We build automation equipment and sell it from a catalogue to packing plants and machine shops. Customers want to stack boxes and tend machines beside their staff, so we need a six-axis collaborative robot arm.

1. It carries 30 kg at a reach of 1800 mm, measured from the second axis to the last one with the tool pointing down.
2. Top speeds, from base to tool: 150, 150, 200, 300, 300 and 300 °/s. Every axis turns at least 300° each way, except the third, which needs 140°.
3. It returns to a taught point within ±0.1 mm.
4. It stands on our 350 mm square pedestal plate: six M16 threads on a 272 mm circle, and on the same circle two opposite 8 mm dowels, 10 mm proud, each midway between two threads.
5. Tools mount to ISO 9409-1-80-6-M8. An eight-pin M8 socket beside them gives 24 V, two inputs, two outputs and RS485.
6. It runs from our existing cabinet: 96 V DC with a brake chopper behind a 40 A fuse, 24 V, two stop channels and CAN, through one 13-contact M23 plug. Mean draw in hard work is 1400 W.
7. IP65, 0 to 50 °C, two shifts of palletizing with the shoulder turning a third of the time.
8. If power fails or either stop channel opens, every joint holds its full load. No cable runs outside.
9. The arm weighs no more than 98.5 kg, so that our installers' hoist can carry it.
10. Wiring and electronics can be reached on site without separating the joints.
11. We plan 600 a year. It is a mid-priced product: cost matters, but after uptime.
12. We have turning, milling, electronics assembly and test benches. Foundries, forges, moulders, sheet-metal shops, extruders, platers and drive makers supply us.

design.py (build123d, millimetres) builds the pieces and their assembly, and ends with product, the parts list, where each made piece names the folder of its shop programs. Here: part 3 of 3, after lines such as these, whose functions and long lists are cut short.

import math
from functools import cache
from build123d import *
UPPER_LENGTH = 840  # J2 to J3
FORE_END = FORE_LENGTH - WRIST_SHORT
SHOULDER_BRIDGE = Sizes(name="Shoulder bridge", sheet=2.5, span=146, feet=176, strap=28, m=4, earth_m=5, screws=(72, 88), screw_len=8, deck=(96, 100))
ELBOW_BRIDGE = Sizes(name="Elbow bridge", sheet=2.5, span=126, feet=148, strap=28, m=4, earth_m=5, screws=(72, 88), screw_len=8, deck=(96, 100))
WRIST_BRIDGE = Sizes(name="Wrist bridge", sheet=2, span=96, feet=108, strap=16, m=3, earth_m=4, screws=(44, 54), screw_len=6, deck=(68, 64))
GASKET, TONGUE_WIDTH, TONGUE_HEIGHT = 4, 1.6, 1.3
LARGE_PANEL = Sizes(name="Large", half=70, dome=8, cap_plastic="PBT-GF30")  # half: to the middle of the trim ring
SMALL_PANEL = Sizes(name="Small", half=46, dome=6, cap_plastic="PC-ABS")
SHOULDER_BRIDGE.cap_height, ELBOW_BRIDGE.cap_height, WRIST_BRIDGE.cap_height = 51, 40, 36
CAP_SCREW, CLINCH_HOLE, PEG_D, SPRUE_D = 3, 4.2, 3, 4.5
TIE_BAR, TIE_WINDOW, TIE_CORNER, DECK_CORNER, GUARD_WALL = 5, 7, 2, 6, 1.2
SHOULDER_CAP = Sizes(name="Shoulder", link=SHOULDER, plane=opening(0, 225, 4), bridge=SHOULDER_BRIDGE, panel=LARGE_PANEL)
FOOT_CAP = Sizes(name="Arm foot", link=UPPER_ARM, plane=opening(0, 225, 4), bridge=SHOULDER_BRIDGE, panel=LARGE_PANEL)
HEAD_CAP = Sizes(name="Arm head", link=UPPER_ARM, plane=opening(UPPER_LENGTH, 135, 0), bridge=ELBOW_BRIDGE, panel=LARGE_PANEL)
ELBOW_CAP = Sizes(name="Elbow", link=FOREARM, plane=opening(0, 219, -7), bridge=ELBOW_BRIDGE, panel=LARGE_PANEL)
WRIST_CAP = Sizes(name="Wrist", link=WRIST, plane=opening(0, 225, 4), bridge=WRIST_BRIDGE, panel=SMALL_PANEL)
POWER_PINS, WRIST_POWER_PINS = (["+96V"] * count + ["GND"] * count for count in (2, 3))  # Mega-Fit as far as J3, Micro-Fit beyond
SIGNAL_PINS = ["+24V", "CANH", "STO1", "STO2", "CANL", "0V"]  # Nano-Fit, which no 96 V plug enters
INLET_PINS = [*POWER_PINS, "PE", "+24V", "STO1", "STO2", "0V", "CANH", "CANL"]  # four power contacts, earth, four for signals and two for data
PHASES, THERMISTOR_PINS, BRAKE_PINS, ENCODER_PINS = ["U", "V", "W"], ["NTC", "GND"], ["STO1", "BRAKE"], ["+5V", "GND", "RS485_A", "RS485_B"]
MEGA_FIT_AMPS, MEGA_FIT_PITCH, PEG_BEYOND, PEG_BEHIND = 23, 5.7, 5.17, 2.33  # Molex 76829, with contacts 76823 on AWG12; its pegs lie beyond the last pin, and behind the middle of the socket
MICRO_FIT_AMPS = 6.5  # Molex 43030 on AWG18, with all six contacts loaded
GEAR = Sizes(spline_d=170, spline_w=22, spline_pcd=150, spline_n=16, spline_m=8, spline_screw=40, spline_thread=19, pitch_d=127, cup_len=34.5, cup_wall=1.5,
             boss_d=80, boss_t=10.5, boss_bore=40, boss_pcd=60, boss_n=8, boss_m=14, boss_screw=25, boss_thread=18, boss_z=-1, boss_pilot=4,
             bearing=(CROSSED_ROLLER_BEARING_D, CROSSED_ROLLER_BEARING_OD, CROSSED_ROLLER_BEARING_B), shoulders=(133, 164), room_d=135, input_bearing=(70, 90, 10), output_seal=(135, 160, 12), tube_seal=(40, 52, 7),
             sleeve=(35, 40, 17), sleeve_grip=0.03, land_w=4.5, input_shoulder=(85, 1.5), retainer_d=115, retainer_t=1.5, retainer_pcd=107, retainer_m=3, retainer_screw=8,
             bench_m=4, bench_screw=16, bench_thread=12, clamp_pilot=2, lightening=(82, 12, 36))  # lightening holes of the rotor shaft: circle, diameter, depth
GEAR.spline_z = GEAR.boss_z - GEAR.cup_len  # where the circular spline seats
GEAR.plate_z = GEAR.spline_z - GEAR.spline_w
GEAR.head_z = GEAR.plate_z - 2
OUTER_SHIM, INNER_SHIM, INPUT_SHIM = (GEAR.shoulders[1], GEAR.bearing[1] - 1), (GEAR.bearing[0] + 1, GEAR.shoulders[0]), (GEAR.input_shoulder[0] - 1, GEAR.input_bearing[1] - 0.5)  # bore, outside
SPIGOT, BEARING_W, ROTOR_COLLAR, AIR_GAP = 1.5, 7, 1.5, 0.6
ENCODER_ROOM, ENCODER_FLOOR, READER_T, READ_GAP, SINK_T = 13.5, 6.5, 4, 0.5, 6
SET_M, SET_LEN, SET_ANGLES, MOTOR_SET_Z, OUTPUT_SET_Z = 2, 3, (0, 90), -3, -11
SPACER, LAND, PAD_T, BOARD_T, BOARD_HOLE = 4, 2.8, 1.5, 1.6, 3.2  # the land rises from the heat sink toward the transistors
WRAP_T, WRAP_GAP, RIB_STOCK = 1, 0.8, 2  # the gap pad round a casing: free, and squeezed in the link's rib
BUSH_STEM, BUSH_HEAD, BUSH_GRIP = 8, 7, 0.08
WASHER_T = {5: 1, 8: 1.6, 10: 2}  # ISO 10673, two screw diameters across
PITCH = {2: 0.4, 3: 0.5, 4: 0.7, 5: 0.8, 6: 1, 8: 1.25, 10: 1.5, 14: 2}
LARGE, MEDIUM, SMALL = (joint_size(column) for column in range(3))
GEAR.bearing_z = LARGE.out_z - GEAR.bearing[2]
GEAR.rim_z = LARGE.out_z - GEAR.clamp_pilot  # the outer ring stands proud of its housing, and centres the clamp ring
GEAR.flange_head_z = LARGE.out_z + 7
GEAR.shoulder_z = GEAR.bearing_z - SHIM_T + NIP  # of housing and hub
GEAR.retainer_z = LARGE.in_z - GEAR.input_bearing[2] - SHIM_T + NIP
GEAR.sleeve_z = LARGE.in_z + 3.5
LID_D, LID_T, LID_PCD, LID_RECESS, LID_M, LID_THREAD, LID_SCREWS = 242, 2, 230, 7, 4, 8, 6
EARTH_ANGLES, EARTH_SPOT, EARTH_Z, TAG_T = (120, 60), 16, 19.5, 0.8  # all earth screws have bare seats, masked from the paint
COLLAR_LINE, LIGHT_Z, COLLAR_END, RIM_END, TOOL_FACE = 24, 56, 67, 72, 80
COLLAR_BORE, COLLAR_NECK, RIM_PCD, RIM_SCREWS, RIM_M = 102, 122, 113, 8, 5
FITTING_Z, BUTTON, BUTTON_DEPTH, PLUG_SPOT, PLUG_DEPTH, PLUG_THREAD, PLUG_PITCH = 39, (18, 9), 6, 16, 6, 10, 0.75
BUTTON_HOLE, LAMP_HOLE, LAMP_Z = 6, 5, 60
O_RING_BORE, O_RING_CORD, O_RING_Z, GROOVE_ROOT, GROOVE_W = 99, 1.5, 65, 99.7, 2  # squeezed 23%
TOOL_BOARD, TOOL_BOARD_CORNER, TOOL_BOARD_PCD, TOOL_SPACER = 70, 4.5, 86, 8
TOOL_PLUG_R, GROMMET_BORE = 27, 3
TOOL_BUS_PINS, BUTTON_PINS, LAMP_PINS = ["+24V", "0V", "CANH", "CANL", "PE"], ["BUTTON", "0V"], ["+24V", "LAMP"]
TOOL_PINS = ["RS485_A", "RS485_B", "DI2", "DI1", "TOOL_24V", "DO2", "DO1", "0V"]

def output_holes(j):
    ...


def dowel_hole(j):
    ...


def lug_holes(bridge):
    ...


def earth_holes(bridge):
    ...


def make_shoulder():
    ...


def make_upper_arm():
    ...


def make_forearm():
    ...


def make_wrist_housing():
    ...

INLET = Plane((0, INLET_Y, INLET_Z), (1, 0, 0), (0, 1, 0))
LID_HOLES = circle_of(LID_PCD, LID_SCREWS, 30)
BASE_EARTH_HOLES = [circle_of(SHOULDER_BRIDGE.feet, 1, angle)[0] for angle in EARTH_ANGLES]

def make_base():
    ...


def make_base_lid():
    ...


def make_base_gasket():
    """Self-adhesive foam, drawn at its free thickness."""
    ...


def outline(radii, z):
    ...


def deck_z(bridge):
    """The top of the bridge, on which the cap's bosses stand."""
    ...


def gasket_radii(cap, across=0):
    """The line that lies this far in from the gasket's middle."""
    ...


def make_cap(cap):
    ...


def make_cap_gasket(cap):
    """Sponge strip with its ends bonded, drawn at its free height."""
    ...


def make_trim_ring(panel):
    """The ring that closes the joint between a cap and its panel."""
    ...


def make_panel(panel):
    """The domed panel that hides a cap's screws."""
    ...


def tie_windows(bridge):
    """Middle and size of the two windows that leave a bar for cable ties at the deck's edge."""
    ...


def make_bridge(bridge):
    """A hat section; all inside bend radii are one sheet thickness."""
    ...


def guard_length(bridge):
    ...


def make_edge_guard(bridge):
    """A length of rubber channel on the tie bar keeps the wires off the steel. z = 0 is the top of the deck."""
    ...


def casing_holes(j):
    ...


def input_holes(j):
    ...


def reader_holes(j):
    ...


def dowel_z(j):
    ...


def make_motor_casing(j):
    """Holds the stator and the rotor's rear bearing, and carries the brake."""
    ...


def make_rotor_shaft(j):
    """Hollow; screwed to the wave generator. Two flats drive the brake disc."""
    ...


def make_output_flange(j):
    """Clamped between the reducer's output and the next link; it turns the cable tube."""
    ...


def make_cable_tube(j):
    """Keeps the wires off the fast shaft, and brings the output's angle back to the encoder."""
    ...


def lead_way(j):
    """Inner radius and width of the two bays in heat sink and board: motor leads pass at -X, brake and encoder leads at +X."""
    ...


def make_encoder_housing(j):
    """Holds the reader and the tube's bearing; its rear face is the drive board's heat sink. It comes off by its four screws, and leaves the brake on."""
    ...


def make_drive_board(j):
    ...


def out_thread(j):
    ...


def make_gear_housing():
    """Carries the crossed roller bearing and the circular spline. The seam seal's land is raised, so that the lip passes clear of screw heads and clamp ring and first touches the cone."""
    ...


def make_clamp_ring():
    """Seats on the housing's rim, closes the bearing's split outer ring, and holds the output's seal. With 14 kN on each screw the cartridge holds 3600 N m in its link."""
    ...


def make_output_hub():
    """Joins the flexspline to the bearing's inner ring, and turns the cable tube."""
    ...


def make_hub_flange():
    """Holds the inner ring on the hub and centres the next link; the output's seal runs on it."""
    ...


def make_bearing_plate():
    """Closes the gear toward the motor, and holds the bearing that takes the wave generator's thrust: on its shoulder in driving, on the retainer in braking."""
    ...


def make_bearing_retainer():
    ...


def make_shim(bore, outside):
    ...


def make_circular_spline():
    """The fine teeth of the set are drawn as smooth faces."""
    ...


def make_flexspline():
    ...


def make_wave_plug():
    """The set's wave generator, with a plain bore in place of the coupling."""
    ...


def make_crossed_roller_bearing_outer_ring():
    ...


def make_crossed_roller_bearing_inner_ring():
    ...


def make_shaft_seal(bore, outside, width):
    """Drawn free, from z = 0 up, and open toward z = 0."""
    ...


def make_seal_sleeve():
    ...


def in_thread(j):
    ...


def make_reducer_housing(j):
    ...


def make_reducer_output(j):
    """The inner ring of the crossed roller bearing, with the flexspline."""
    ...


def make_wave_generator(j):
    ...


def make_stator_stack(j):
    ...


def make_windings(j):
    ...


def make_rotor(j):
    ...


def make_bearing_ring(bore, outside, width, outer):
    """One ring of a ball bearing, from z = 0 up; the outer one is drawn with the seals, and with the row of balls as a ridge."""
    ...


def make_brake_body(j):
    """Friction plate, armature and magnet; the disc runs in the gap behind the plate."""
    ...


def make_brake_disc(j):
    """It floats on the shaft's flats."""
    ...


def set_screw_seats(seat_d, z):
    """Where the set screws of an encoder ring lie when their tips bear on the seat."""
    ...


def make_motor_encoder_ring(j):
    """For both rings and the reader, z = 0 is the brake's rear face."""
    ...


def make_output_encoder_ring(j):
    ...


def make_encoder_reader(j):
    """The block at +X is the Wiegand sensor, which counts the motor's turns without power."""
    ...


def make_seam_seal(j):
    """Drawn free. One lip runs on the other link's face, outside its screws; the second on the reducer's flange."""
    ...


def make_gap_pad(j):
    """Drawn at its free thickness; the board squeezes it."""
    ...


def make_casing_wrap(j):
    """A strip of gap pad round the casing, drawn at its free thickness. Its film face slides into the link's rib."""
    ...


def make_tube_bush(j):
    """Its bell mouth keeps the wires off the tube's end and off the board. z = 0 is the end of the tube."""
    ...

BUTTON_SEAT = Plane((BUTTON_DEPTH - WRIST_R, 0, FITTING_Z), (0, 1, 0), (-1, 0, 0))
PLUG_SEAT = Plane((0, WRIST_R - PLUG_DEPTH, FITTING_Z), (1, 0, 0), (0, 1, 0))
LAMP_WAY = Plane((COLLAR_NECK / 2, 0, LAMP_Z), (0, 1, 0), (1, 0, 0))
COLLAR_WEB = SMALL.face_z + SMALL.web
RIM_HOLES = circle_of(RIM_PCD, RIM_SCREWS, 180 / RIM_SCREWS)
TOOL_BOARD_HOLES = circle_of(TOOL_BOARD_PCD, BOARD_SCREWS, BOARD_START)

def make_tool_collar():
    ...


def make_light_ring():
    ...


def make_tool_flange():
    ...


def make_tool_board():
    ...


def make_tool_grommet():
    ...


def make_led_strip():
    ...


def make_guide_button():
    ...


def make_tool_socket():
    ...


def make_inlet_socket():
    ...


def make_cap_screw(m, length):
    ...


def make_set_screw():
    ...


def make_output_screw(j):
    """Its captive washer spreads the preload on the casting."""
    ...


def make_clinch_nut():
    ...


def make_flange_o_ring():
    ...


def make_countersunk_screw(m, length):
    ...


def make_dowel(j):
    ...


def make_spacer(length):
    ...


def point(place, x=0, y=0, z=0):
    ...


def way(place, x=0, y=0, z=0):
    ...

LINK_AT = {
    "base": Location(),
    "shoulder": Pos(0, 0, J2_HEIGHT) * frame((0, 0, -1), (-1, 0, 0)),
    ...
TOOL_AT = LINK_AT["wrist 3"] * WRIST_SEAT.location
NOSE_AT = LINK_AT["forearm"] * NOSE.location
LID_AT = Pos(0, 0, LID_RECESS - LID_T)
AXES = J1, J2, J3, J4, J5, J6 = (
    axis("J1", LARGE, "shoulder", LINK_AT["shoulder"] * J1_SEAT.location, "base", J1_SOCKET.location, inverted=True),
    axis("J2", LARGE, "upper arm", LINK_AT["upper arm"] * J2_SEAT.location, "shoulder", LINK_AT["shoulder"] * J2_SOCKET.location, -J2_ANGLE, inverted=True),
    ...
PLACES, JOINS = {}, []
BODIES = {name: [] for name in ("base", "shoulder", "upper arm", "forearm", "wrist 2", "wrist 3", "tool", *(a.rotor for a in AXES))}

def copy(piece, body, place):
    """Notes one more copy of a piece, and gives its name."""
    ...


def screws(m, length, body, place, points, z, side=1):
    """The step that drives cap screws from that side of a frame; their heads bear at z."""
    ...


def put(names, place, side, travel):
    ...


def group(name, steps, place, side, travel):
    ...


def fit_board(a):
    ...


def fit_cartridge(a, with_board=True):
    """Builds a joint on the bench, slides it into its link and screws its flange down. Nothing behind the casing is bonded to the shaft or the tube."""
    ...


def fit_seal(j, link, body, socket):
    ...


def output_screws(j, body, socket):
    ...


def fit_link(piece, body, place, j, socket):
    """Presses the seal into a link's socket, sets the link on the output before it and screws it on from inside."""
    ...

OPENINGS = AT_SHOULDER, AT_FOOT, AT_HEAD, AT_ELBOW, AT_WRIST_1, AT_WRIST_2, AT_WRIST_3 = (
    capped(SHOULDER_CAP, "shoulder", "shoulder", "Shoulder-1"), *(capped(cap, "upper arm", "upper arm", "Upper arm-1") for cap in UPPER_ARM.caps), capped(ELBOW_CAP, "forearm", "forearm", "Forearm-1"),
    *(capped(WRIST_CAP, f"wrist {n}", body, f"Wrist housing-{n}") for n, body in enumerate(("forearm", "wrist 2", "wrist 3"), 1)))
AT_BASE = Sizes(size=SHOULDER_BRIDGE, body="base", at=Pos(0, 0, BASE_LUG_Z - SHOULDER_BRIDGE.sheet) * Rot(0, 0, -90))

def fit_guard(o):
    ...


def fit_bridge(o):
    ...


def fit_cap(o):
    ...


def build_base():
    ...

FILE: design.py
def fit_base_bridge():
    """It hangs under two lugs, and only holds the harness. The other two lugs take the earth screws."""
    o, m = AT_BASE, SHOULDER_BRIDGE.m
    o.bridge, o.earth = copy(o.size.name, o.body, o.at), screws(o.size.earth_m, 2 * o.size.earth_m, o.body, Location(), BASE_EARTH_HOLES, EARTH_Z - TAG_T, -1)
    return [*group("base bridge", [{"put": [o.bridge]}, fit_guard(o)], o.at, -1, 70), screws(m, 2 * m, o.body, o.at, lug_holes(o.size), 0, -1), o.earth]


def close_base():
    lid, gasket = copy("Base lid", "base", LID_AT), copy("Base gasket", "base", LID_AT * Pos(0, 0, LID_T))
    JOINS.append([gasket, lid, "glue"])
    return [*group("base lid", [{"put": [lid]}, put([gasket], LID_AT, 1, 10)], LID_AT, -1, 20), screws(LID_M, 8, "base", LID_AT, LID_HOLES, 0, -1)]


def fit_tool_end():
    collar, board_at = "Tool collar-1", TOOL_AT * Pos(0, 0, COLLAR_WEB + TOOL_SPACER)
    button_at, socket_at = TOOL_AT * BUTTON_SEAT.location, TOOL_AT * PLUG_SEAT.location
    button, lens, strip = copy("Guide button", "tool", button_at), copy("Light ring", "tool", TOOL_AT), copy("LED strip", "tool", TOOL_AT)
    JOINS.extend([piece, collar, "glue"] for piece in (button, lens, strip))
    return [put([button], button_at, 1, 15), put([copy("Tool socket", "tool", socket_at)], socket_at, 1, 25), put([strip], TOOL_AT, 1, 20), put([lens], TOOL_AT, 1, 20),
            put([copy("Tool board spacer", "tool", TOOL_AT * Pos(x, y, COLLAR_WEB)) for x, y in TOOL_BOARD_HOLES], TOOL_AT, 1, 40),
            put([copy("Tool board", "tool", board_at)], TOOL_AT, 1, 40), screws(3, 16, "tool", board_at, TOOL_BOARD_HOLES, BOARD_T),
            put([copy("Tool grommet", "tool", board_at)], TOOL_AT, 1, 30),
            *group("tool flange with O-ring", [{"put": [copy("Tool flange", "tool", TOOL_AT)]}, put([copy("Flange O-ring", "tool", TOOL_AT * Pos(0, 0, O_RING_Z))], TOOL_AT, -1, 10)], TOOL_AT, 1, 20),
            put([copy("Flange screw", "tool", TOOL_AT * Pos(x, y, RIM_END)) for x, y in RIM_HOLES], TOOL_AT, 1, 25)]


def build_shoulder():
    link = copy("Shoulder", "shoulder", LINK_AT["shoulder"])
    return [{"put": [link]}, fit_seal(LARGE, link, "shoulder", J2.socket), *fit_cartridge(J1, with_board=False)]


# The shoulder and the upper arm are hoisted on over two guide studs in the output's threads, which centre them before the seam seal reaches the screw heads
ORDER = [
    *build_base(),
    *group("shoulder with J1", build_shoulder(), J1.seat, -1, 70), output_screws(LARGE, "base", J1.socket),
    *group("upper arm with J2 and J3", [{"put": [copy("Upper arm", "upper arm", LINK_AT["upper arm"])]}, *fit_cartridge(J2), *fit_cartridge(J3)], J2.seat, -1, 70),
    output_screws(LARGE, "shoulder", J2.socket), *fit_board(J1),  # J1's board would stand in the way of these screws; it comes in by the cap's opening
    *fit_link("Forearm", "forearm", LINK_AT["forearm"], MEDIUM, J3.socket),
    put([copy("Wrist dowel", "forearm", NOSE_AT * Pos(*dowel_hole(SMALL)[0], dowel_z(SMALL)))], NOSE_AT, 1, 15),
    *fit_link("Wrist housing", "forearm", LINK_AT["wrist 1"], SMALL, NOSE_AT), *fit_cartridge(J4),
    *fit_link("Wrist housing", "wrist 2", LINK_AT["wrist 2"], SMALL, J4.socket), *fit_cartridge(J5),
    *fit_link("Wrist housing", "wrist 3", LINK_AT["wrist 3"], SMALL, J5.socket), *fit_cartridge(J6),
    *fit_link("Tool collar", "tool", TOOL_AT, SMALL, J6.socket),
    *fit_base_bridge(),
    *(step for o in OPENINGS for step in fit_bridge(o)),
    *fit_tool_end(),
    *close_base(),
    *(step for o in OPENINGS for step in fit_cap(o)),
]
JOINS.append(["Wrist dowel-1", "Forearm-1", "press"])

# ================================================================ wiring
# Rails, all from the cabinet through the base socket, and chained from drive board to drive board:
#   +96V  drives, 40 A, which J2 alone nears at its rated torque and speed; fused at 40 A gG in the cabinet, and a move of all axes may take 70 A for a second. Two AWG12 a pole as far as J3;
#         to the wrists three AWG18 a pole, behind a 20 A cartridge fuse in clips on J3's board. A brake chopper in the cabinet (102 V, 2.5 ohms) lies on the arm's side of the contactor
#   GND   the return of the 96 V alone. The drives' logic and encoders lie on it too, and go off with it
#   0V    the return of 24 V, stop channels and bus, earthed in the cabinet. These circuits are safe to touch: on each drive board 2 mm of bare laminate and reinforced isolators part them from the 96 V,
#         and in the harness they have plugs of their own, and the 96 V wires have 600 V insulation
#   +24V  the tool and the bus transceivers, 3 A, fused in the cabinet
#   STO1  24 V from the stop circuit's first channel, 2 A, fused at 3 A. It is the supply of all six brake coils, and it switches the gate drivers' supply
#   STO2  24 V from the second channel. It holds a transistor on in each brake coil's return, and keeps the gate drivers out of shutdown
#         A stop ramps the axes down, then opens both channels and, 0.2 s later, the 96 V. Either channel alone drops the brakes without any controller, and takes the torque away 0.1 s after
#   PE    wires from casting to casting, each end on a screw of its own; it passes no drive board
# Each drive board feeds its motor (J3), thermistor (J4), brake (J5) and dual encoder (J6) by the units' own leads.
# Motor leads carry the rated current without end; peaks of 1.5 times that last under a second.
# The tool board feeds the tool socket (J2), the guide button (J3) and the light ring (J4).
COLOURS = {"+96V": "red", "GND": "black", "0V": "brown", "PE": "green-yellow", "+24V": "orange", "STO1": "violet", "STO2": "grey", "CANH": "white", "CANL": "blue", "U": "brown", "V": "black", "W": "grey", "NTC": "white",
           "BRAKE": "blue", "+5V": "red", "RS485_A": "white", "RS485_B": "brown", "DI2": "green", "DI1": "yellow", "TOOL_24V": "grey", "DO2": "pink", "DO1": "blue", "BUTTON": "white", "LAMP": "green"}
BUS_AMPS = {"J1": (38, 1.6, 1.9), "J2": (38, 1.6, 1.4), "J3": (38, 1.6, 0.9), "J4": (19, 1.6, 0.6), "J5": (19, 1.6, 0.4), "J6": (10, 1.6, 0.2), "Tool": (0, 1.5, 0)}  # on 96 V, 24 V and STO1, into each board
ARM_CAN_PAIR, WRIST_CAN_PAIR = {"kind": "2x0.14 twisted pair robot cable", "d": 1.8}, {"kind": "2x0.08 twisted pair robot cable", "d": 1.2}  # two PTFE cores, 30 mm lay, no jacket; the thin ones are folded double in their crimps
# Free lengths in mm: from the plugs before, from tie to tie, and to the plugs after
BUS_LENGTHS = {"J1": ((135,), (505,), (105, 130)), "J2": ((105, 150), (500,), (75, 110)), "J3": ((75, 135), (850,), (85, 105)), "J4": ((100, 135), (485, 760), (47, 50)),
               "J5": ((47, 80), (320,), (47, 50)), "J6": ((47, 80), (320,), (47, 50)), "Tool": ((80,), (232,), (43,))}
LEAD_LENGTHS = {"Large": (150, 100, 55, 62), "Medium": (142, 97, 52, 55), "Small": (97, 107, 52, 42)}  # motor, thermistor, brake, encoder
TOOL_LENGTHS = (35, 50, 45)  # socket, button, light ring
EARTH_LENGTHS, FAR_EARTH_LENGTH, BASE_EARTH_LENGTHS = {"Shoulder bridge": 80, "Elbow bridge": 60, "Wrist bridge": 47}, 100, (115, 110)
ARM_BUNDLE, WRIST_BUNDLE, TOOL_BUNDLE = 9, 7.5, 4
PLUGGED, TIED = J6.board, "Tool grommet-1"  # the bus is threaded and plugged before the bridges go on, and tied and earthed after


def on_board(board, ref):
    return {"board": board, "ref": ref}


def leads(unit, place, at, out, row=(0, 1, 0)):
    return {"on": unit, "by": "lead", "at": point(place, *at), "out": way(place, *out), "row": way(place, *row)}


def tie(o, toward, bundle, above=False):
    """A cable tie on a bridge's bar, through the window that is nearer to a point."""
    off, spread = GUARD_WALL + bundle / 2 + 0.3, 1.35 if o.size is WRIST_BRIDGE else 1  # on the short bar the two ties stand at the windows' outer ends
    z = deck_z(o.size) + off if above else deck_z(o.size) - o.size.sheet - off
    at = min((point(o.at, (TIE_BAR - o.size.deck[0]) / 2, spread * y, z) for (_, y), _ in tie_windows(o.size)), key=lambda p: math.dist(p, toward))
    return {"tie": o.bridge, "at": at, "along": way(o.at, y=1), "after": TIED}

def plugs(a, side):
    """The power and the signal socket of a drive board, side 0 in and 1 out: each with its pins and a point above it. Both plugs pass the cable tubes, one behind the other."""
    j = a.j
    pins, amps = (POWER_PINS, MEGA_FIT_AMPS) if side < j.mega_fits else (WRIST_POWER_PINS, MICRO_FIT_AMPS)
    sockets = [(f"J{7 + side}", pins, j.power_plugs[side], {"amps": amps}), (f"J{1 + side}", SIGNAL_PINS, j.bus_plugs[side], {})]
    return [({**on_board(a.board, ref), "keyed": "marker sleeves, IN and OUT", **more}, pins, point(a.board_at, x, y, 29 if j is SMALL else 48)) for ref, pins, (x, y), more in sockets]


def beside_bar(o):
    return point(o.at, -0.65 * o.size.deck[0], 0, deck_z(o.size) - o.size.deck[0] / 3)


def in_socket(j, socket):
    return point(socket, z=j.face_z + j.web + 4)


def along_tube(a):
    """From the drive board to the next link."""
    return [point(a.board_at, z=20), point(a.seat, z=a.j.brake_z), point(a.seat), point(a.seat, z=a.j.tube_ends[0] + BUSH_HEAD + 6)]


def bus_wires(name, sources, targets):
    """Fine-stranded PTFE wires, which slide on each other as a joint twists them. sources, targets: the pins of each end."""
    high, low, brakes = BUS_AMPS[name]
    amps, wires = {"+96V": high, "GND": high, "+24V": low, "0V": low + brakes, "STO1": brakes, "STO2": 0.02}, []
    heavy = {"J1": "AWG12", "J2": "AWG12", "J3": "AWG12", "Tool": "AWG24"}.get(name, "AWG18")
    for net, load in amps.items():
        starts, ends = ([f"{end}.{k}" for end, pins in side.items() for k, n in enumerate(pins, 1) if n == net] for side in (sources, targets))
        size = heavy if net in POWER_PINS or name == "Tool" else "AWG20" if net == "0V" else "AWG22"
        wires += [["FUSED_96V>+96V" if (name, net) == ("J4", "+96V") else net, *pair, f"{size} PTFE flex {COLOURS[net]}", round(load / len(ends), 2)] for pair in zip(starts, ends)]
    return wires


def can_pair(name, sources, targets):
    (start, first), (end, last) = (list(side.items())[-1] for side in (sources, targets))
    return {**(WRIST_CAN_PAIR if name in ("J5", "J6", "Tool") else ARM_CAN_PAIR), "from": start, "to": end, "cores": [[net, str(first.index(net) + 1), str(last.index(net) + 1), COLOURS[net], 0.05] for net in ("CANH", "CANL")]}


def bus(name, sources, stops, targets):
    """One section of the chain. sources, targets: end, pins and guide points of each plug; stops: holds and guide points in turn, from the first hold to the last."""
    before, between, after = BUS_LENGTHS[name]
    marks = [k for k, stop in enumerate(stops) if isinstance(stop, dict)]
    holds = {f"hold {n}": stops[k] for n, k in enumerate(marks, 1)}
    runs = [[f"from {n}", length, *points, "hold 1"] for n, ((_, _, *points), length) in enumerate(zip(sources, before), 1)]
    for n, (first, last, length) in enumerate(zip(marks, marks[1:], between), 1):
        run = [f"hold {n}", length, *stops[first + 1:last], f"hold {n + 1}"]
        runs.append({"via": run, "cover": "braid"} if length > FORE_END else run)  # sleeved along the two arms, loose where they twist
    runs += [[f"hold {len(marks)}", length, *points, f"to {n}"] for n, ((_, _, *points), length) in enumerate(zip(targets, after), 1)]
    sides = [{f"{word} {n}": plug for n, plug in enumerate(side, 1)} for word, side in (("from", sources), ("to", targets))]
    pins = [{end: plug[1] for end, plug in side.items()} for side in sides]
    return {"name": f"Bus to {name}", "after": PLUGGED, "ends": {end: plug[0] for side in sides for end, plug in side.items()}, "holds": holds, "runs": runs,
            "wires": bus_wires(name, *pins), "cables": [can_pair(name, *pins)]}


def earth_tag(harness, o, hold, far=False):
    """Branches off from a hold to the opening's earth screw on the hold's side, or to the other one. Gives the end's name."""
    near = sorted(zip(earth_holes(o.size), o.earth["put"]), key=lambda pair: math.dist(point(o.at, *pair[0]), harness["holds"][hold]["at"]))
    (x, y), screw = near[far]
    name = f"earth {len(harness['ends'])}"
    harness["ends"][name] = {"on": screw, "by": f"ring M{o.size.earth_m}", "at": point(o.at, x, y), "out": way(o.at, -2, -math.copysign(1.5, y)), "row": way(o.at, z=1), "after": TIED}
    harness["runs"].append([hold, FAR_EARTH_LENGTH if far else EARTH_LENGTHS[o.size.name], name])
    return name


def earth_wire(harness, start, end, size):
    harness["wires"].append(["PE", *(name if "." in name else f"{name}.1" for name in (start, end)), f"{size} PTFE flex {COLOURS['PE']}"])


def link_bus(a, start, between, end, b, over=None):
    """From one drive board to the next, tied at the openings over both. over: the opening of a link that it only passes."""
    sources, targets, (bundle, size) = plugs(a, 1), plugs(b, 0), (WRIST_BUNDLE, "AWG14") if b.j is SMALL else (ARM_BUNDLE, "AWG12")
    harness = bus(b.name, sources, [tie(start, sources[0][2], bundle), *between, tie(end, targets[0][2], bundle)], targets)
    if start.body != end.body:
        earth_wire(harness, earth_tag(harness, start, "hold 1"), earth_tag(harness, over or end, "hold 2", far=bool(over)), size)
    if over:
        earth_wire(harness, earth_tag(harness, over, "hold 2"), earth_tag(harness, end, "hold 3"), size)
    return harness


def base_bus():
    socket, targets = {"on": "Inlet socket-1", "drawn": "Inlet socket-1", "by": "M23 13", "at": point(INLET.location, z=-12), "out": way(INLET.location, z=-1)}, plugs(J1, 0)
    stops = [tie(AT_BASE, [50, 0, 0], ARM_BUNDLE, above=True), [-18, 25, 75], *along_tube(J1)[::-1], tie(AT_SHOULDER, targets[0][2], ARM_BUNDLE)]
    harness = bus("J1", [(socket, INLET_PINS, [35, 55, 95], [55, 45, 78])], stops, targets)
    for n, (screw, hole, angle) in enumerate(zip(AT_BASE.earth["put"], BASE_EARTH_HOLES, EARTH_ANGLES), 1):
        harness["ends"][f"base {n}"] = {"on": screw, "by": f"ring M{AT_BASE.size.earth_m}", "at": [*hole, EARTH_Z], "out": way(Rot(0, 0, angle), -1), "row": [0, 0, -1], "after": TIED}
    harness["runs"] += [["from 1", BASE_EARTH_LENGTHS[0], [-18, 66, 60], "base 1"], ["hold 1", BASE_EARTH_LENGTHS[1], [62, 48, 55], [40, 48, 32], "base 2"]]
    earth_wire(harness, f"from 1.{INLET_PINS.index('PE') + 1}", "base 1", "AWG12")
    earth_wire(harness, "base 2", earth_tag(harness, AT_SHOULDER, "hold 2"), "AWG12")
    return harness


def tool_bus():
    """The tool end has only 24 V; its earth wire reaches the collar by a board screw."""
    (unused, *sources), top = plugs(J6, 1), COLLAR_WEB + TOOL_SPACER + BOARD_T
    grommet = {"by": "Tool grommet-1", "at": point(TOOL_AT, z=top - BOARD_T / 2), "along": way(TOOL_AT, z=1)}
    harness = bus("Tool", sources, [tie(AT_WRIST_3, unused[2], TOOL_BUNDLE), *along_tube(J6)[:-1], grommet], [(on_board("Tool board-1", "J1"), TOOL_BUS_PINS, point(TOOL_AT, 0, -11, top + 19))])
    earth_wire(harness, earth_tag(harness, AT_WRIST_3, "hold 1"), f"to 1.{TOOL_BUS_PINS.index('PE') + 1}", "AWG24")
    return {**harness, "after": TIED}


def pigtail(name, after, unit, socket, length, points, nets, size, amps, cover=None):
    """A bought unit's own leads. Those that pass a hole come crimped, and get their plug housing once they are threaded."""
    via, threaded = ["unit", length, *points, "plug"], nets not in (BRAKE_PINS, ENCODER_PINS)
    return {"name": name, "after": after, "ends": {"unit": unit, "plug": {**socket, "fitted_in_place": threaded}}, "runs": [{"via": via, "cover": cover} if cover else via],
            "wires": [[net, f"unit.{k}", f"plug.{k}", f"{size} {COLOURS[net]}", amps] for k, net in enumerate(nets, 1)]}


def joint_leads(a):
    """Motor and thermistor leads run back at -X, brake and encoder leads at +X."""
    j, seat, board = a.j, a.seat, a.board_at
    bay, (_, y), thin = lead_way(j)[0], j.signal_plug, "AWG28 PTFE"
    size, doubled, lane, arch = ("AWG18 PTFE", 1, bay + 3, 22) if j is SMALL else ("AWG12 PTFE" if j is LARGE else "AWG14 PTFE", 2, bay + 6, 42)
    coil, side = (2.5 - j.stator_d / 2, 0, j.stack_z - j.winding / 2), j.lead_notch / 2 - 1.2
    units = [
        ("motor", leads(a.windings, seat, coil, (-1, 0, -2)), [point(seat, -lane, 0, j.encoder_z), point(board, -lane, 0, 2), point(board, (j.motor_plug_x - lane) / 2, 0, arch)],
         PHASES * doubled, size, j.motor_amps / doubled, None),
        ("thermistor", leads(a.windings, seat, (coil[0] + 0.5, side, coil[2]), (-1, 0, -1), (1, 0, -1)),
         [point(seat, -lane, side, j.encoder_z), point(board, -lane, -side, 4), point(board, j.thermistor_plug[0] - 4, j.thermistor_plug[1] + 4, 15)], THERMISTOR_PINS, thin, 0.01, "twisted"),
        ("brake", leads(a.brake, seat, (j.brake_d / 2 - 0.2, -3, j.encoder_z + 10), (1, 0, -1)), [point(board, bay + 3, 3, -6), point(board, bay - 1, y - 1, 5)], BRAKE_PINS, "AWG26 PTFE", j.brake_amps, None),
        ("encoder", leads(a.reader, seat, (j.track_d / 2 + 5, 0, j.floor_z + READER_T / 2), (1, 0, 0)), [point(board, bay + 4, -2, -4), point(board, bay - 1, 1 - y, 5)], ENCODER_PINS, thin, 0.1, "twisted")]
    return [pigtail(f"{a.name} {what}", a.board, unit, on_board(a.board, f"J{k}"), length, *rest) for k, ((what, unit, *rest), length) in enumerate(zip(units, LEAD_LENGTHS[j.name]), 3)]


def tool_leads():
    wall, top = COLLAR_BORE / 2, COLLAR_WEB + TOOL_SPACER + BOARD_T + 13
    units = [
        ("Tool socket", leads("Tool socket-1", TOOL_AT * PLUG_SEAT.location, (0, 0, -11), (0, 0, -1), (1, 0, 0)), [point(TOOL_AT, 0, wall - 12, FITTING_Z + 7), point(TOOL_AT, 0, TOOL_PLUG_R + 5, top)], TOOL_PINS, "AWG28 PTFE", 0.8),
        ("Guide button", leads("Guide button-1", TOOL_AT * BUTTON_SEAT.location, (0, 0, 0), (0, 0, -1), (1, 0, 0)), [point(TOOL_AT, 4 - wall, 0, FITTING_Z), point(TOOL_AT, -TOOL_PLUG_R - 5, 0, top)], BUTTON_PINS, "AWG28 PTFE", 0.01),
        ("Light ring", leads("LED strip-1", TOOL_AT * LAMP_WAY.location, (0, 0, 0), (0, 0, -1), (1, 0, 0)), [point(TOOL_AT, wall - 2, 0, LAMP_Z - 2), point(TOOL_AT, TOOL_PLUG_R + 7, 0, top)], LAMP_PINS, "AWG28 PTFE", 0.13)]
    return [pigtail(f"{what} leads", "Tool grommet-1", unit, on_board("Tool board-1", f"J{k}"), length, *rest) for k, ((what, unit, *rest), length) in enumerate(zip(units, TOOL_LENGTHS), 2)]


HARNESSES = [
    base_bus(),
    link_bus(J1, AT_SHOULDER, [beside_bar(AT_SHOULDER), *along_tube(J2)[::-1]], AT_FOOT, J2),
    link_bus(J2, AT_FOOT, [beside_bar(AT_FOOT), point(LINK_AT["upper arm"], -40, UPPER_LENGTH / 2), beside_bar(AT_HEAD)], AT_HEAD, J3),
    link_bus(J3, AT_HEAD, [*along_tube(J3), point(AT_ELBOW.at, -45, 38, 0), tie(AT_ELBOW, point(AT_ELBOW.at, y=50), WRIST_BUNDLE), beside_bar(AT_ELBOW), point(NOSE_AT, z=-200),
                           in_socket(SMALL, NOSE_AT), beside_bar(AT_WRIST_1)], AT_WRIST_1, J4, over=AT_ELBOW),
    link_bus(J4, AT_WRIST_1, [*along_tube(J4), beside_bar(AT_WRIST_2)], AT_WRIST_2, J5),
    link_bus(J5, AT_WRIST_2, [*along_tube(J5), beside_bar(AT_WRIST_3)], AT_WRIST_3, J6),
    tool_bus(),
    *(harness for a in AXES for harness in joint_leads(a)),
    *tool_leads(),
]

# ================================================================ list of pieces
SILVER, WHITE, BLUE = "#b4b7bd", "#f0f1f4", "#1f4fb4"


def made(name, material, finish, folder=None):
    return {name: {"folder": folder or name.lower().replace(" ", "_"), "material": material, "finish": finish}}


def bought(name, sold_as, material, finish, grams, threads=None):
    return {name: {"bought": sold_as, "material": material, "finish": finish, "grams": grams, **({"threads": threads} if threads else {})}}


def tapped(points, m, z0, z1):
    return [{"male": False, "d": m, "pitch": PITCH[m], "from": [x, y, z0], "to": [x, y, z1]} for x, y in points]


def bearing_pieces(name, sold_as, *grams):
    return bought(f"{name} inner", sold_as, "bearing steel", "bright steel", grams[0]) | bought(f"{name} outer", sold_as, "bearing steel", "bright steel", grams[1])


def by(sizes):
    return " x ".join(map(str, sizes))


def unit_gear_pieces(j):
    gear = f"strain wave reducer, high-torque hollow unit size {j.size} with crossed roller bearing, {j.ratio} to 1, {j.gear_nm} N m, bore {j.wave_bore}"
    return {
        **made(f"{j.name} output flange", "aluminium 6061-T6", "aluminium"),
        **bought(f"{j.name} reducer housing", gear, "alloy steel", "grey steel", j.gear_grams[0], tapped(casing_holes(j), j.casing_m, -j.body_len, 8 - j.body_len)),
        **bought(f"{j.name} reducer output", gear, "bearing steel", "bright steel", j.gear_grams[1], tapped(output_holes(j), j.out_m, j.out_z, j.out_z - out_thread(j))),
        **bought(f"{j.name} wave generator", gear, "alloy steel", "bright steel", j.gear_grams[2], tapped(input_holes(j), j.in_m, j.in_z, j.in_z + in_thread(j))),
    }


def large_gear_pieces():
    j, g = LARGE, GEAR
    gear = f"strain wave reducer, high-torque cup component set {j.size}, {j.ratio} to 1, {j.gear_nm} N m, plain bore {j.wave_bore}"
    return {
        **made("Large gear housing", "aluminium 7075-T6", "aluminium"), **made("Large bearing plate", "aluminium 7075-T6", "aluminium"), **made("Large output flange", "aluminium 7075-T6", "anodised aluminium"),
        **made("Large clamp ring", "steel C45", "blackened steel"), **made("Large output hub", "steel C45", "blackened steel"), **made("Large bearing retainer", "galvanised steel DX51D", "zinc steel"),
        **made("Large outer shim", "stainless spring steel 301", "bright steel"), **made("Large inner shim", "stainless spring steel 301", "bright steel"), **made("Large input shim", "stainless spring steel 301", "bright steel"),
        **bought("Large seal sleeve", f"needle bearing inner ring IR {by(g.sleeve)}, 60 HRC, plunge ground to Ra 0.4 for shaft seals", "bearing steel", "bright steel", 38),
        **bought("Large circular spline", gear, "ductile iron", "grey steel", j.gear_grams[0]), **bought("Large flexspline", gear, "alloy steel", "bright steel", j.gear_grams[1]),
        **bought("Large wave generator", gear, "bearing steel", "bright steel", j.gear_grams[2], tapped(input_holes(j), j.in_m, j.in_z, j.in_z + in_thread(j))),
        **bearing_pieces("Large output bearing", f"crossed roller bearing {by(g.bearing)}, split outer ring, 100 kN", 1114, 1506),
        **bearing_pieces("Large input bearing", f"thin section ball bearing {by(g.input_bearing)}, sealed", 60, 75),
        **bought("Large output seal", f"rotary shaft seal {by(g.output_seal)}, type A, FKM", "rubber FKM", "black rubber", 100),
        **bought("Large tube seal", f"rotary shaft seal {by(g.tube_seal)}, type A, FKM", "rubber FKM", "black rubber", 11),
    }


def drive_pieces(j):
    motor = f"frameless torque motor {j.stator_d} x {j.stack}, bore {j.rotor_bore}, {j.motor_nm} N m, 96 V, with thermistor"
    brake = f"spring-applied hollow brake {j.brake_nm} N m, 24 V, bore {j.journal}, {j.brake_d} x {j.brake_len}"
    pieces = {
        **made(f"{j.name} motor casing", "aluminium 6061-T6", "aluminium"), **made(f"{j.name} rotor shaft", "steel C45", "blackened steel"), **made(f"{j.name} cable tube", "aluminium 6061-T6", "aluminium"),
        **made(f"{j.name} encoder housing", "aluminium 6061-T6", "aluminium"), **made(f"{j.name} drive board", "FR4", "green"),
        **bought(f"{j.name} stator", motor, "laminated silicon steel", "steel", j.motor_grams[0]),
        **bought(f"{j.name} motor windings", motor, "copper, potted", "copper", j.motor_grams[1]),
        **bought(f"{j.name} rotor", motor, "steel ring with neodymium magnets", "nickel", j.motor_grams[2]),
        **bought(f"{j.name} brake", brake, "steel", "blackened steel", j.brake_grams[0]), **bought(f"{j.name} brake disc", brake, "steel with friction lining", "grey steel", j.brake_grams[1]),
        **bought(f"{j.name} output screw", f"socket cap screw M{j.out_m}x{j.out_screw} with captive hardened washer, class 12.9", "alloy steel", "blackened steel", round(j.out_m ** 2 * (j.out_screw + 2.6 * j.out_m) / 165),
                 [{"male": True, "d": j.out_m, "pitch": PITCH[j.out_m], "from": [0, 0, 0], "to": [0, 0, WASHER_T[j.out_m] - j.out_screw]}]),
        **bought(f"{j.name} seam seal", f"rotary shaft seal {j.land_d} x {j.seal_d} x {j.seal_w} with axial dust lip, springless, NBR", "rubber NBR", "black rubber", round(j.flange_d * j.seal_w / 45)),
    }
    if j.rib:
        strip = (j.rib[0] - j.rib[1] + 2, round(math.pi * j.collar_d), WRAP_T)
        pieces |= bought(f"{j.name} casing thermal pad", f"thermal gap pad {by(strip)}, 3 W/mK, self-adhesive, with a sliding film", "silicone", "grey rubber", round(math.prod(strip) * 0.003))
    return pieces


def set_threads(seat_d, z):
    return [{"male": False, "d": SET_M, "pitch": PITCH[SET_M], "from": point(seat), "to": point(seat, z=-SET_LEN)} for seat in set_screw_seats(seat_d, z)]


def rear_pieces(j, bearing_grams, steady_grams, encoder_grams):
    return {
        **bought(f"{j.rear} motor encoder ring", f"magnetic encoder ring {j.track_d} on a hub, bore {j.ring_seat}, 17 bit", "steel", "blackened steel", encoder_grams[0], set_threads(j.ring_seat, MOTOR_SET_Z)),
        **bought(f"{j.rear} output encoder ring", f"magnetic encoder ring {j.inner_track_d} on a hub, bore {j.tube_seat}, absolute 20 bit", "steel", "blackened steel", encoder_grams[1],
                 set_threads(j.tube_seat, OUTPUT_SET_Z)),
        **bought(f"{j.rear} encoder reader", f"dual track encoder reader {j.track_d} with battery-free 16 bit multi-turn counter, 5 V, RS485", "glass-epoxy board in a frame", "green", encoder_grams[2],
                 tapped(reader_holes(j), 3, -ENCODER_ROOM, READER_T - ENCODER_ROOM)),
        **bought(f"{j.rear} thermal pad", f"thermal gap pad {by(j.pad)} x {PAD_T}, 6 W/mK, self-adhesive", "silicone", "grey rubber", round(j.pad[0] * j.pad[1] * PAD_T * 0.003)),
        **bought(f"{j.rear} tube bush", f"push-in conduit end bush with bell mouth, for a bore of {j.tube_bore}", "PA6", "white plastic", round(j.tube_bore / 10)),
        **bearing_pieces(f"{j.rear} rotor bearing", f"thin section ball bearing {j.journal} x {j.bearing_d} x {BEARING_W}, sealed", bearing_grams / 2, bearing_grams / 2),
        **bearing_pieces(f"{j.rear} tube bearing", f"thin section ball bearing {j.tube_seat} x {j.steady_d} x {j.steady_w}, sealed", steady_grams / 2, steady_grams / 2),
    }


PIECES = {
    **made("Base", "aluminium A356", f"{SILVER} paint"), **made("Shoulder", "aluminium A356", f"{SILVER} paint"), **made("Upper arm", "aluminium A356", f"{SILVER} paint"),
    **made("Forearm", "aluminium A356", f"{WHITE} paint"), **made("Wrist housing", "aluminium A356", f"{WHITE} paint"),
    **made("Base lid", "galvanised steel DX51D", "zinc steel"), **made("Base gasket", "foam", "black foam"),
    **made("Large panel", "PC-ABS", f"{SILVER} plastic"), **made("Large white panel", "PC-ABS", f"{WHITE} plastic", "large_panel"), **made("Small panel", "PC-ABS", f"{WHITE} plastic"),
    **made("Large trim ring", "PC-ABS", f"{BLUE} plastic"), **made("Small trim ring", "PC-ABS", f"{BLUE} plastic"),
    **made("Tool collar", "aluminium 6061-T6", "anodised aluminium"), **made("Tool flange", "aluminium 6061-T6", "anodised aluminium"),
    **made("Light ring", "PC", "#22e850 plastic"), **made("Tool board", "FR4", "green"),
    **large_gear_pieces(), **unit_gear_pieces(MEDIUM), **unit_gear_pieces(SMALL), **drive_pieces(LARGE), **drive_pieces(MEDIUM), **drive_pieces(SMALL),
    **rear_pieces(LARGE, 52, 15, (84, 33, 27)), **rear_pieces(SMALL, 26, 6, (37, 16, 12)),
    **bought("LED strip", "COB LED strip 24 V 3 W, green, 5 x 385, self-adhesive", "silicone", "white plastic", 4),
    **bought("Tool grommet", f"split rubber grommet for a {SMALL.board_hole} hole, bore {GROMMET_BORE}", "rubber EPDM", "black rubber", 2),
    **bought("Guide button", "sealed push button 18 x 9, 24 V, with leads", "plastic", "dark grey plastic", 2),
    **bought("Tool socket", "circular connector M8 A, 8 pins, panel, front mount, 30 V, 1.5 A", "nickel-plated brass", "nickel", 7,
             [{"male": True, "d": PLUG_THREAD, "pitch": PLUG_PITCH, "from": [0, 0, 0], "to": [0, 0, -11]}]),
    **bought("Inlet socket", "circular connector M23 hybrid, 13 pins, flange socket, 630 V, 28 A on four pins and earth", "nickel-plated brass", "nickel", 45),
    **bought("Board spacer", f"spacer sleeve 6 x 3.2 x {SPACER}", "brass", "brass", 0.7), **bought("Tool board spacer", f"spacer sleeve 6 x 3.2 x {TOOL_SPACER}", "brass", "brass", 1.4),
    **{f"{j.rear} dowel": {"bought": f"ISO2338 {j.dowel}x{j.dowel_len}"} for j in (LARGE, SMALL)},
    "Set screw": {"bought": f"ISO4026 M{SET_M}x{SET_LEN}"}, "Flange screw": {"bought": f"ISO10642 M{RIM_M}x16"}, "Clinch nut": {"bought": f"CLINCH M{CAP_SCREW}"}, "Flange O-ring": {"bought": f"ORING {O_RING_BORE}x{O_RING_CORD}"},
    **{name: {"bought": "ISO4762 " + name.split()[1]} for name in PLACES if name.startswith("Screw")},
}
for cap, colour in ((SHOULDER_CAP, SILVER), (FOOT_CAP, SILVER), (HEAD_CAP, SILVER), (ELBOW_CAP, WHITE), (WRIST_CAP, WHITE)):
    PIECES |= made(f"{cap.name} cap", cap.panel.cap_plastic, f"{colour} {'plastic' if cap is WRIST_CAP else 'paint'}") | made(cap.bridge.name, "galvanised steel DX51D", "zinc steel")
    girth = round(outline(gasket_radii(cap), 0).outer_wire().length)
    PIECES |= bought(f"{cap.name} gasket", f"closed-cell EPDM sponge strip {GASKET} x {GASKET}, grade 2A1 (14 to 35 kPa), self-adhesive, {girth} long, joined to a ring", "foam", "dark grey foam", round(girth / 300, 1))
for name, bridge in (("Arm", SHOULDER_BRIDGE), ("Wrist", WRIST_BRIDGE)):
    PIECES |= bought(f"{name} edge guard", f"rubber edge grommet strip for {bridge.sheet} mm sheet, self-adhesive, {guard_length(bridge)} long", "rubber EPDM", "black rubber", guard_length(bridge) / 50)


def placed(piece, shape):
    return [place * shape for place in PLACES[piece]]


if __name__ == "__main__":
    assembly = Compound(children=[
        *placed("Base", make_base()),  # Base
        *placed("Shoulder", make_shoulder()),  # Shoulder
        *placed("Upper arm", make_upper_arm()),  # Upper arm
        *placed("Forearm", make_forearm()),  # Forearm
        *placed("Wrist housing", make_wrist_housing()),  # Wrist housing
        *placed("Base lid", make_base_lid()),  # Base lid
        *placed("Base gasket", make_base_gasket()),  # Base gasket
        *placed("Inlet socket", make_inlet_socket()),  # Inlet socket
        *placed("Shoulder cap", make_cap(SHOULDER_CAP)),  # Shoulder cap
        *placed("Shoulder gasket", make_cap_gasket(SHOULDER_CAP)),  # Shoulder gasket
        *placed("Arm foot cap", make_cap(FOOT_CAP)),  # Arm foot cap
        *placed("Arm foot gasket", make_cap_gasket(FOOT_CAP)),  # Arm foot gasket
        *placed("Arm head cap", make_cap(HEAD_CAP)),  # Arm head cap
        *placed("Arm head gasket", make_cap_gasket(HEAD_CAP)),  # Arm head gasket
        *placed("Elbow cap", make_cap(ELBOW_CAP)),  # Elbow cap
        *placed("Elbow gasket", make_cap_gasket(ELBOW_CAP)),  # Elbow gasket
        *placed("Wrist cap", make_cap(WRIST_CAP)),  # Wrist cap
        *placed("Wrist gasket", make_cap_gasket(WRIST_CAP)),  # Wrist gasket
        *placed("Shoulder bridge", make_bridge(SHOULDER_BRIDGE)),  # Shoulder bridge
        *placed("Elbow bridge", make_bridge(ELBOW_BRIDGE)),  # Elbow bridge
        *placed("Wrist bridge", make_bridge(WRIST_BRIDGE)),  # Wrist bridge
        *placed("Arm edge guard", make_edge_guard(SHOULDER_BRIDGE)),  # Arm edge guard
        *placed("Wrist edge guard", make_edge_guard(WRIST_BRIDGE)),  # Wrist edge guard
        *placed("Large trim ring", make_trim_ring(LARGE_PANEL)),  # Large trim ring
        *placed("Large panel", make_panel(LARGE_PANEL)),  # Large panel
        *placed("Small trim ring", make_trim_ring(SMALL_PANEL)),  # Small trim ring
        *placed("Small panel", make_panel(SMALL_PANEL)),  # Small panel
        *placed("Large white panel", make_panel(LARGE_PANEL)),  # Large white panel
        *placed("Large gear housing", make_gear_housing()),  # Large gear housing
        *placed("Large clamp ring", make_clamp_ring()),  # Large clamp ring
        *placed("Large output hub", make_output_hub()),  # Large output hub
        *placed("Large output flange", make_hub_flange()),  # Large output flange
        *placed("Large bearing plate", make_bearing_plate()),  # Large bearing plate
        *placed("Large bearing retainer", make_bearing_retainer()),  # Large bearing retainer
        *placed("Large outer shim", make_shim(*OUTER_SHIM)),  # Large outer shim
        *placed("Large inner shim", make_shim(*INNER_SHIM)),  # Large inner shim
        *placed("Large input shim", make_shim(*INPUT_SHIM)),  # Large input shim
        *placed("Large seal sleeve", make_seal_sleeve()),  # Large seal sleeve
        *placed("Large circular spline", make_circular_spline()),  # Large circular spline
        *placed("Large flexspline", make_flexspline()),  # Large flexspline
        *placed("Large wave generator", make_wave_plug()),  # Large wave generator
        *placed("Large output bearing inner", make_crossed_roller_bearing_inner_ring()),  # Large output bearing inner
        *placed("Large output bearing outer", make_crossed_roller_bearing_outer_ring()),  # Large output bearing outer
        *placed("Large input bearing inner", make_bearing_ring(*GEAR.input_bearing, outer=False)),  # Large input bearing inner
        *placed("Large input bearing outer", make_bearing_ring(*GEAR.input_bearing, outer=True)),  # Large input bearing outer
        *placed("Large output seal", make_shaft_seal(*GEAR.output_seal)),  # Large output seal
        *placed("Large tube seal", make_shaft_seal(*GEAR.tube_seal)),  # Large tube seal
        *placed("Large rotor shaft", make_rotor_shaft(LARGE)),  # Large rotor shaft
        *placed("Large rotor", make_rotor(LARGE)),  # Large rotor
        *placed("Large stator", make_stator_stack(LARGE)),  # Large stator
        *placed("Large motor windings", make_windings(LARGE)),  # Large motor windings
        *placed("Large motor casing", make_motor_casing(LARGE)),  # Large motor casing
        *placed("Large casing thermal pad", make_casing_wrap(LARGE)),  # Large casing thermal pad
        *placed("Large cable tube", make_cable_tube(LARGE)),  # Large cable tube
        *placed("Large brake", make_brake_body(LARGE)),  # Large brake
        *placed("Large brake disc", make_brake_disc(LARGE)),  # Large brake disc
        *placed("Large encoder housing", make_encoder_housing(LARGE)),  # Large encoder housing
        *placed("Large drive board", make_drive_board(LARGE)),  # Large drive board
        *placed("Large seam seal", make_seam_seal(LARGE)),  # Large seam seal
        *placed("Medium reducer housing", make_reducer_housing(MEDIUM)),  # Medium reducer housing
        *placed("Medium reducer output", make_reducer_output(MEDIUM)),  # Medium reducer output
        *placed("Medium wave generator", make_wave_generator(MEDIUM)),  # Medium wave generator
        *placed("Medium output flange", make_output_flange(MEDIUM)),  # Medium output flange
        *placed("Medium rotor shaft", make_rotor_shaft(MEDIUM)),  # Medium rotor shaft
        *placed("Medium rotor", make_rotor(MEDIUM)),  # Medium rotor
        *placed("Medium stator", make_stator_stack(MEDIUM)),  # Medium stator
        *placed("Medium motor windings", make_windings(MEDIUM)),  # Medium motor windings
        *placed("Medium motor casing", make_motor_casing(MEDIUM)),  # Medium motor casing
        *placed("Medium casing thermal pad", make_casing_wrap(MEDIUM)),  # Medium casing thermal pad
        *placed("Medium cable tube", make_cable_tube(MEDIUM)),  # Medium cable tube
        *placed("Medium brake", make_brake_body(MEDIUM)),  # Medium brake
        *placed("Medium brake disc", make_brake_disc(MEDIUM)),  # Medium brake disc
        *placed("Medium encoder housing", make_encoder_housing(MEDIUM)),  # Medium encoder housing
        *placed("Medium drive board", make_drive_board(MEDIUM)),  # Medium drive board
        *placed("Medium seam seal", make_seam_seal(MEDIUM)),  # Medium seam seal
        *placed("Small reducer housing", make_reducer_housing(SMALL)),  # Small reducer housing
        *placed("Small reducer output", make_reducer_output(SMALL)),  # Small reducer output
        *placed("Small wave generator", make_wave_generator(SMALL)),  # Small wave generator
        *placed("Small output flange", make_output_flange(SMALL)),  # Small output flange
        *placed("Small rotor shaft", make_rotor_shaft(SMALL)),  # Small rotor shaft
        *placed("Small rotor", make_rotor(SMALL)),  # Small rotor
        *placed("Small stator", make_stator_stack(SMALL)),  # Small stator
        *placed("Small motor windings", make_windings(SMALL)),  # Small motor windings
        *placed("Small motor casing", make_motor_casing(SMALL)),  # Small motor casing
        *placed("Small cable tube", make_cable_tube(SMALL)),  # Small cable tube
        *placed("Small brake", make_brake_body(SMALL)),  # Small brake
        *placed("Small brake disc", make_brake_disc(SMALL)),  # Small brake disc
        *placed("Small encoder housing", make_encoder_housing(SMALL)),  # Small encoder housing
        *placed("Small drive board", make_drive_board(SMALL)),  # Small drive board
        *placed("Small seam seal", make_seam_seal(SMALL)),  # Small seam seal
        *placed("Arm motor encoder ring", make_motor_encoder_ring(LARGE)),  # Arm motor encoder ring
        *placed("Arm output encoder ring", make_output_encoder_ring(LARGE)),  # Arm output encoder ring
        *placed("Arm encoder reader", make_encoder_reader(LARGE)),  # Arm encoder reader
        *placed("Arm thermal pad", make_gap_pad(LARGE)),  # Arm thermal pad
        *placed("Arm tube bush", make_tube_bush(LARGE)),  # Arm tube bush
        *placed("Arm dowel", make_dowel(LARGE)),  # Arm dowel

        *placed("Arm rotor bearing inner", make_bearing_ring(LARGE.journal, LARGE.bearing_d, BEARING_W, outer=False)),  # Arm rotor bearing inner
        *placed("Arm tube bearing inner", make_bearing_ring(LARGE.tube_seat, LARGE.steady_d, LARGE.steady_w, outer=False)),  # Arm tube bearing inner
        *placed("Arm rotor bearing outer", make_bearing_ring(LARGE.journal, LARGE.bearing_d, BEARING_W, outer=True)),  # Arm rotor bearing outer
        *placed("Arm tube bearing outer", make_bearing_ring(LARGE.tube_seat, LARGE.steady_d, LARGE.steady_w, outer=True)),  # Arm tube bearing outer
        *placed("Wrist motor encoder ring", make_motor_encoder_ring(SMALL)),  # Wrist motor encoder ring
        *placed("Wrist output encoder ring", make_output_encoder_ring(SMALL)),  # Wrist output encoder ring
        *placed("Wrist encoder reader", make_encoder_reader(SMALL)),  # Wrist encoder reader
        *placed("Wrist thermal pad", make_gap_pad(SMALL)),  # Wrist thermal pad
        *placed("Wrist tube bush", make_tube_bush(SMALL)),  # Wrist tube bush
        *placed("Wrist dowel", make_dowel(SMALL)),  # Wrist dowel
        *placed("Wrist rotor bearing inner", make_bearing_ring(SMALL.journal, SMALL.bearing_d, BEARING_W, outer=False)),  # Wrist rotor bearing inner
        *placed("Wrist tube bearing inner", make_bearing_ring(SMALL.tube_seat, SMALL.steady_d, SMALL.steady_w, outer=False)),  # Wrist tube bearing inner
        *placed("Wrist rotor bearing outer", make_bearing_ring(SMALL.journal, SMALL.bearing_d, BEARING_W, outer=True)),  # Wrist rotor bearing outer
        *placed("Wrist tube bearing outer", make_bearing_ring(SMALL.tube_seat, SMALL.steady_d, SMALL.steady_w, outer=True)),  # Wrist tube bearing outer
        *placed("Tool collar", make_tool_collar()),  # Tool collar
        *placed("Light ring", make_light_ring()),  # Light ring
        *placed("LED strip", make_led_strip()),  # LED strip
        *placed("Guide button", make_guide_button()),  # Guide button
        *placed("Tool socket", make_tool_socket()),  # Tool socket
        *placed("Tool board", make_tool_board()),  # Tool board
        *placed("Tool grommet", make_tool_grommet()),  # Tool grommet
        *placed("Tool flange", make_tool_flange()),  # Tool flange
        *placed("Flange O-ring", make_flange_o_ring()),  # Flange O-ring
        *placed("Clinch nut", make_clinch_nut()),  # Clinch nut
        *placed("Board spacer", make_spacer(SPACER)),  # Board spacer
        *placed("Tool board spacer", make_spacer(TOOL_SPACER)),  # Tool board spacer
        *placed("Flange screw", make_countersunk_screw(RIM_M, 16)),  # Flange screw
        *placed("Set screw", make_set_screw()),  # Set screw
        *placed("Screw M3x6 with nylon patch", make_cap_screw(3, 6)),  # Screw M3x6 with nylon patch
        *placed("Screw M3x8 with nylon patch", make_cap_screw(3, 8)),  # Screw M3x8 with nylon patch
        *placed("Screw M3x10", make_cap_screw(3, 10)),  # Screw M3x10
        *placed("Screw M3x16", make_cap_screw(3, 16)),  # Screw M3x16
        *placed("Screw M3x30", make_cap_screw(3, 30)),  # Screw M3x30
        *placed("Screw M3x35", make_cap_screw(3, 35)),  # Screw M3x35
        *placed("Screw M4x8 with nylon patch", make_cap_screw(4, 8)),  # Screw M4x8 with nylon patch
        *placed("Screw M4x16", make_cap_screw(4, 16)),  # Screw M4x16
        *placed("Screw M4x25", make_cap_screw(4, 25)),  # Screw M4x25
        *placed("Screw M4x35", make_cap_screw(4, 35)),  # Screw M4x35
        *placed("Screw M4x45", make_cap_screw(4, 45)),  # Screw M4x45
        *placed("Screw M5x10 with nylon patch", make_cap_screw(5, 10)),  # Screw M5x10 with nylon patch
        *placed("Screw M6x25", make_cap_screw(6, 25)),  # Screw M6x25
        *placed("Screw M6x50", make_cap_screw(6, 50)),  # Screw M6x50
        *placed("Screw M8x40", make_cap_screw(8, 40)),  # Screw M8x40
        *placed("Screw M14x25 with nylon patch", make_cap_screw(14, 25)),  # Screw M14x25 with nylon patch
        *placed("Large output screw", make_output_screw(LARGE)),  # Large output screw
        *placed("Medium output screw", make_output_screw(MEDIUM)),  # Medium output screw
        *placed("Small output screw", make_output_screw(SMALL)),  # Small output screw
    ])

    def hinge(name, on, moves, a, side=1):
        return {"name": name, "type": "hinge", "on": on, "moves": moves, "at": point(a.seat), "axis": way(a.seat, z=side)}

    def tool_down(shoulder, elbow):
        return {"J2": shoulder, "J3": elbow, "J4": elbow - shoulder}

    product = {
        "name": "Six-axis collaborative robot arm, 30 kg, 1800 mm",
        "yearly": 600,
        "pieces": PIECES,
        "bodies": BODIES,
        "joins": JOINS,
        "joints": [{**(hinge(a.name, a.driven, a.holder, a, -1) if a.inverted else hinge(a.name, a.holder, a.driven, a)), "range": a.range} for a in AXES]
        + [hinge(a.rotor, a.holder, a.rotor, a) for a in AXES],
        "couples": [{"follows": a.rotor, "drive": a.name, "ratio": -a.j.ratio, "between": [a.wave, a.output], "unit": True} for a in AXES],
        "drives": [{"joint": a.name, "by": [a.stack, a.magnets], "rated": a.j.rated, "peak": a.j.peak, "speed": a.j.speed, "brake": True} for a in AXES],
        "tools": [{"on": "Tool flange-1", "at": point(TOOL_AT, z=TOOL_FACE), "payload_kg": 30}],
        "harnesses": HARNESSES,
        "order": ORDER,
        "show": [
            {"light": True, "seconds": 0.2},
            {"move": {"J1": -35, **tool_down(-29, -41)}, "seconds": 1.2},
            {"move": tool_down(-6, -56), "seconds": 0.8},
            {"move": {"J1": 45, "J5": 60, "J6": 90}, "seconds": 1.1},
            {"move": {"J1": 75, "J5": 0, "J6": 180, **tool_down(-23, -63)}, "seconds": 1},
            {"move": {"J1": 30, "J6": -180, **tool_down(4, -45)}, "seconds": 2},
            {"move": {"J1": 0, "J2": 0, "J3": 0, "J4": 0, "J5": 0, "J6": 0}, "seconds": 1.3},
        ],
        "stands": False,
        "mounted": ["Base-1"],
        "spec": {"grams": 98500, "volts": 96, "watts": 1400, "ip": 65, "celsius": [0, 50]},
    }
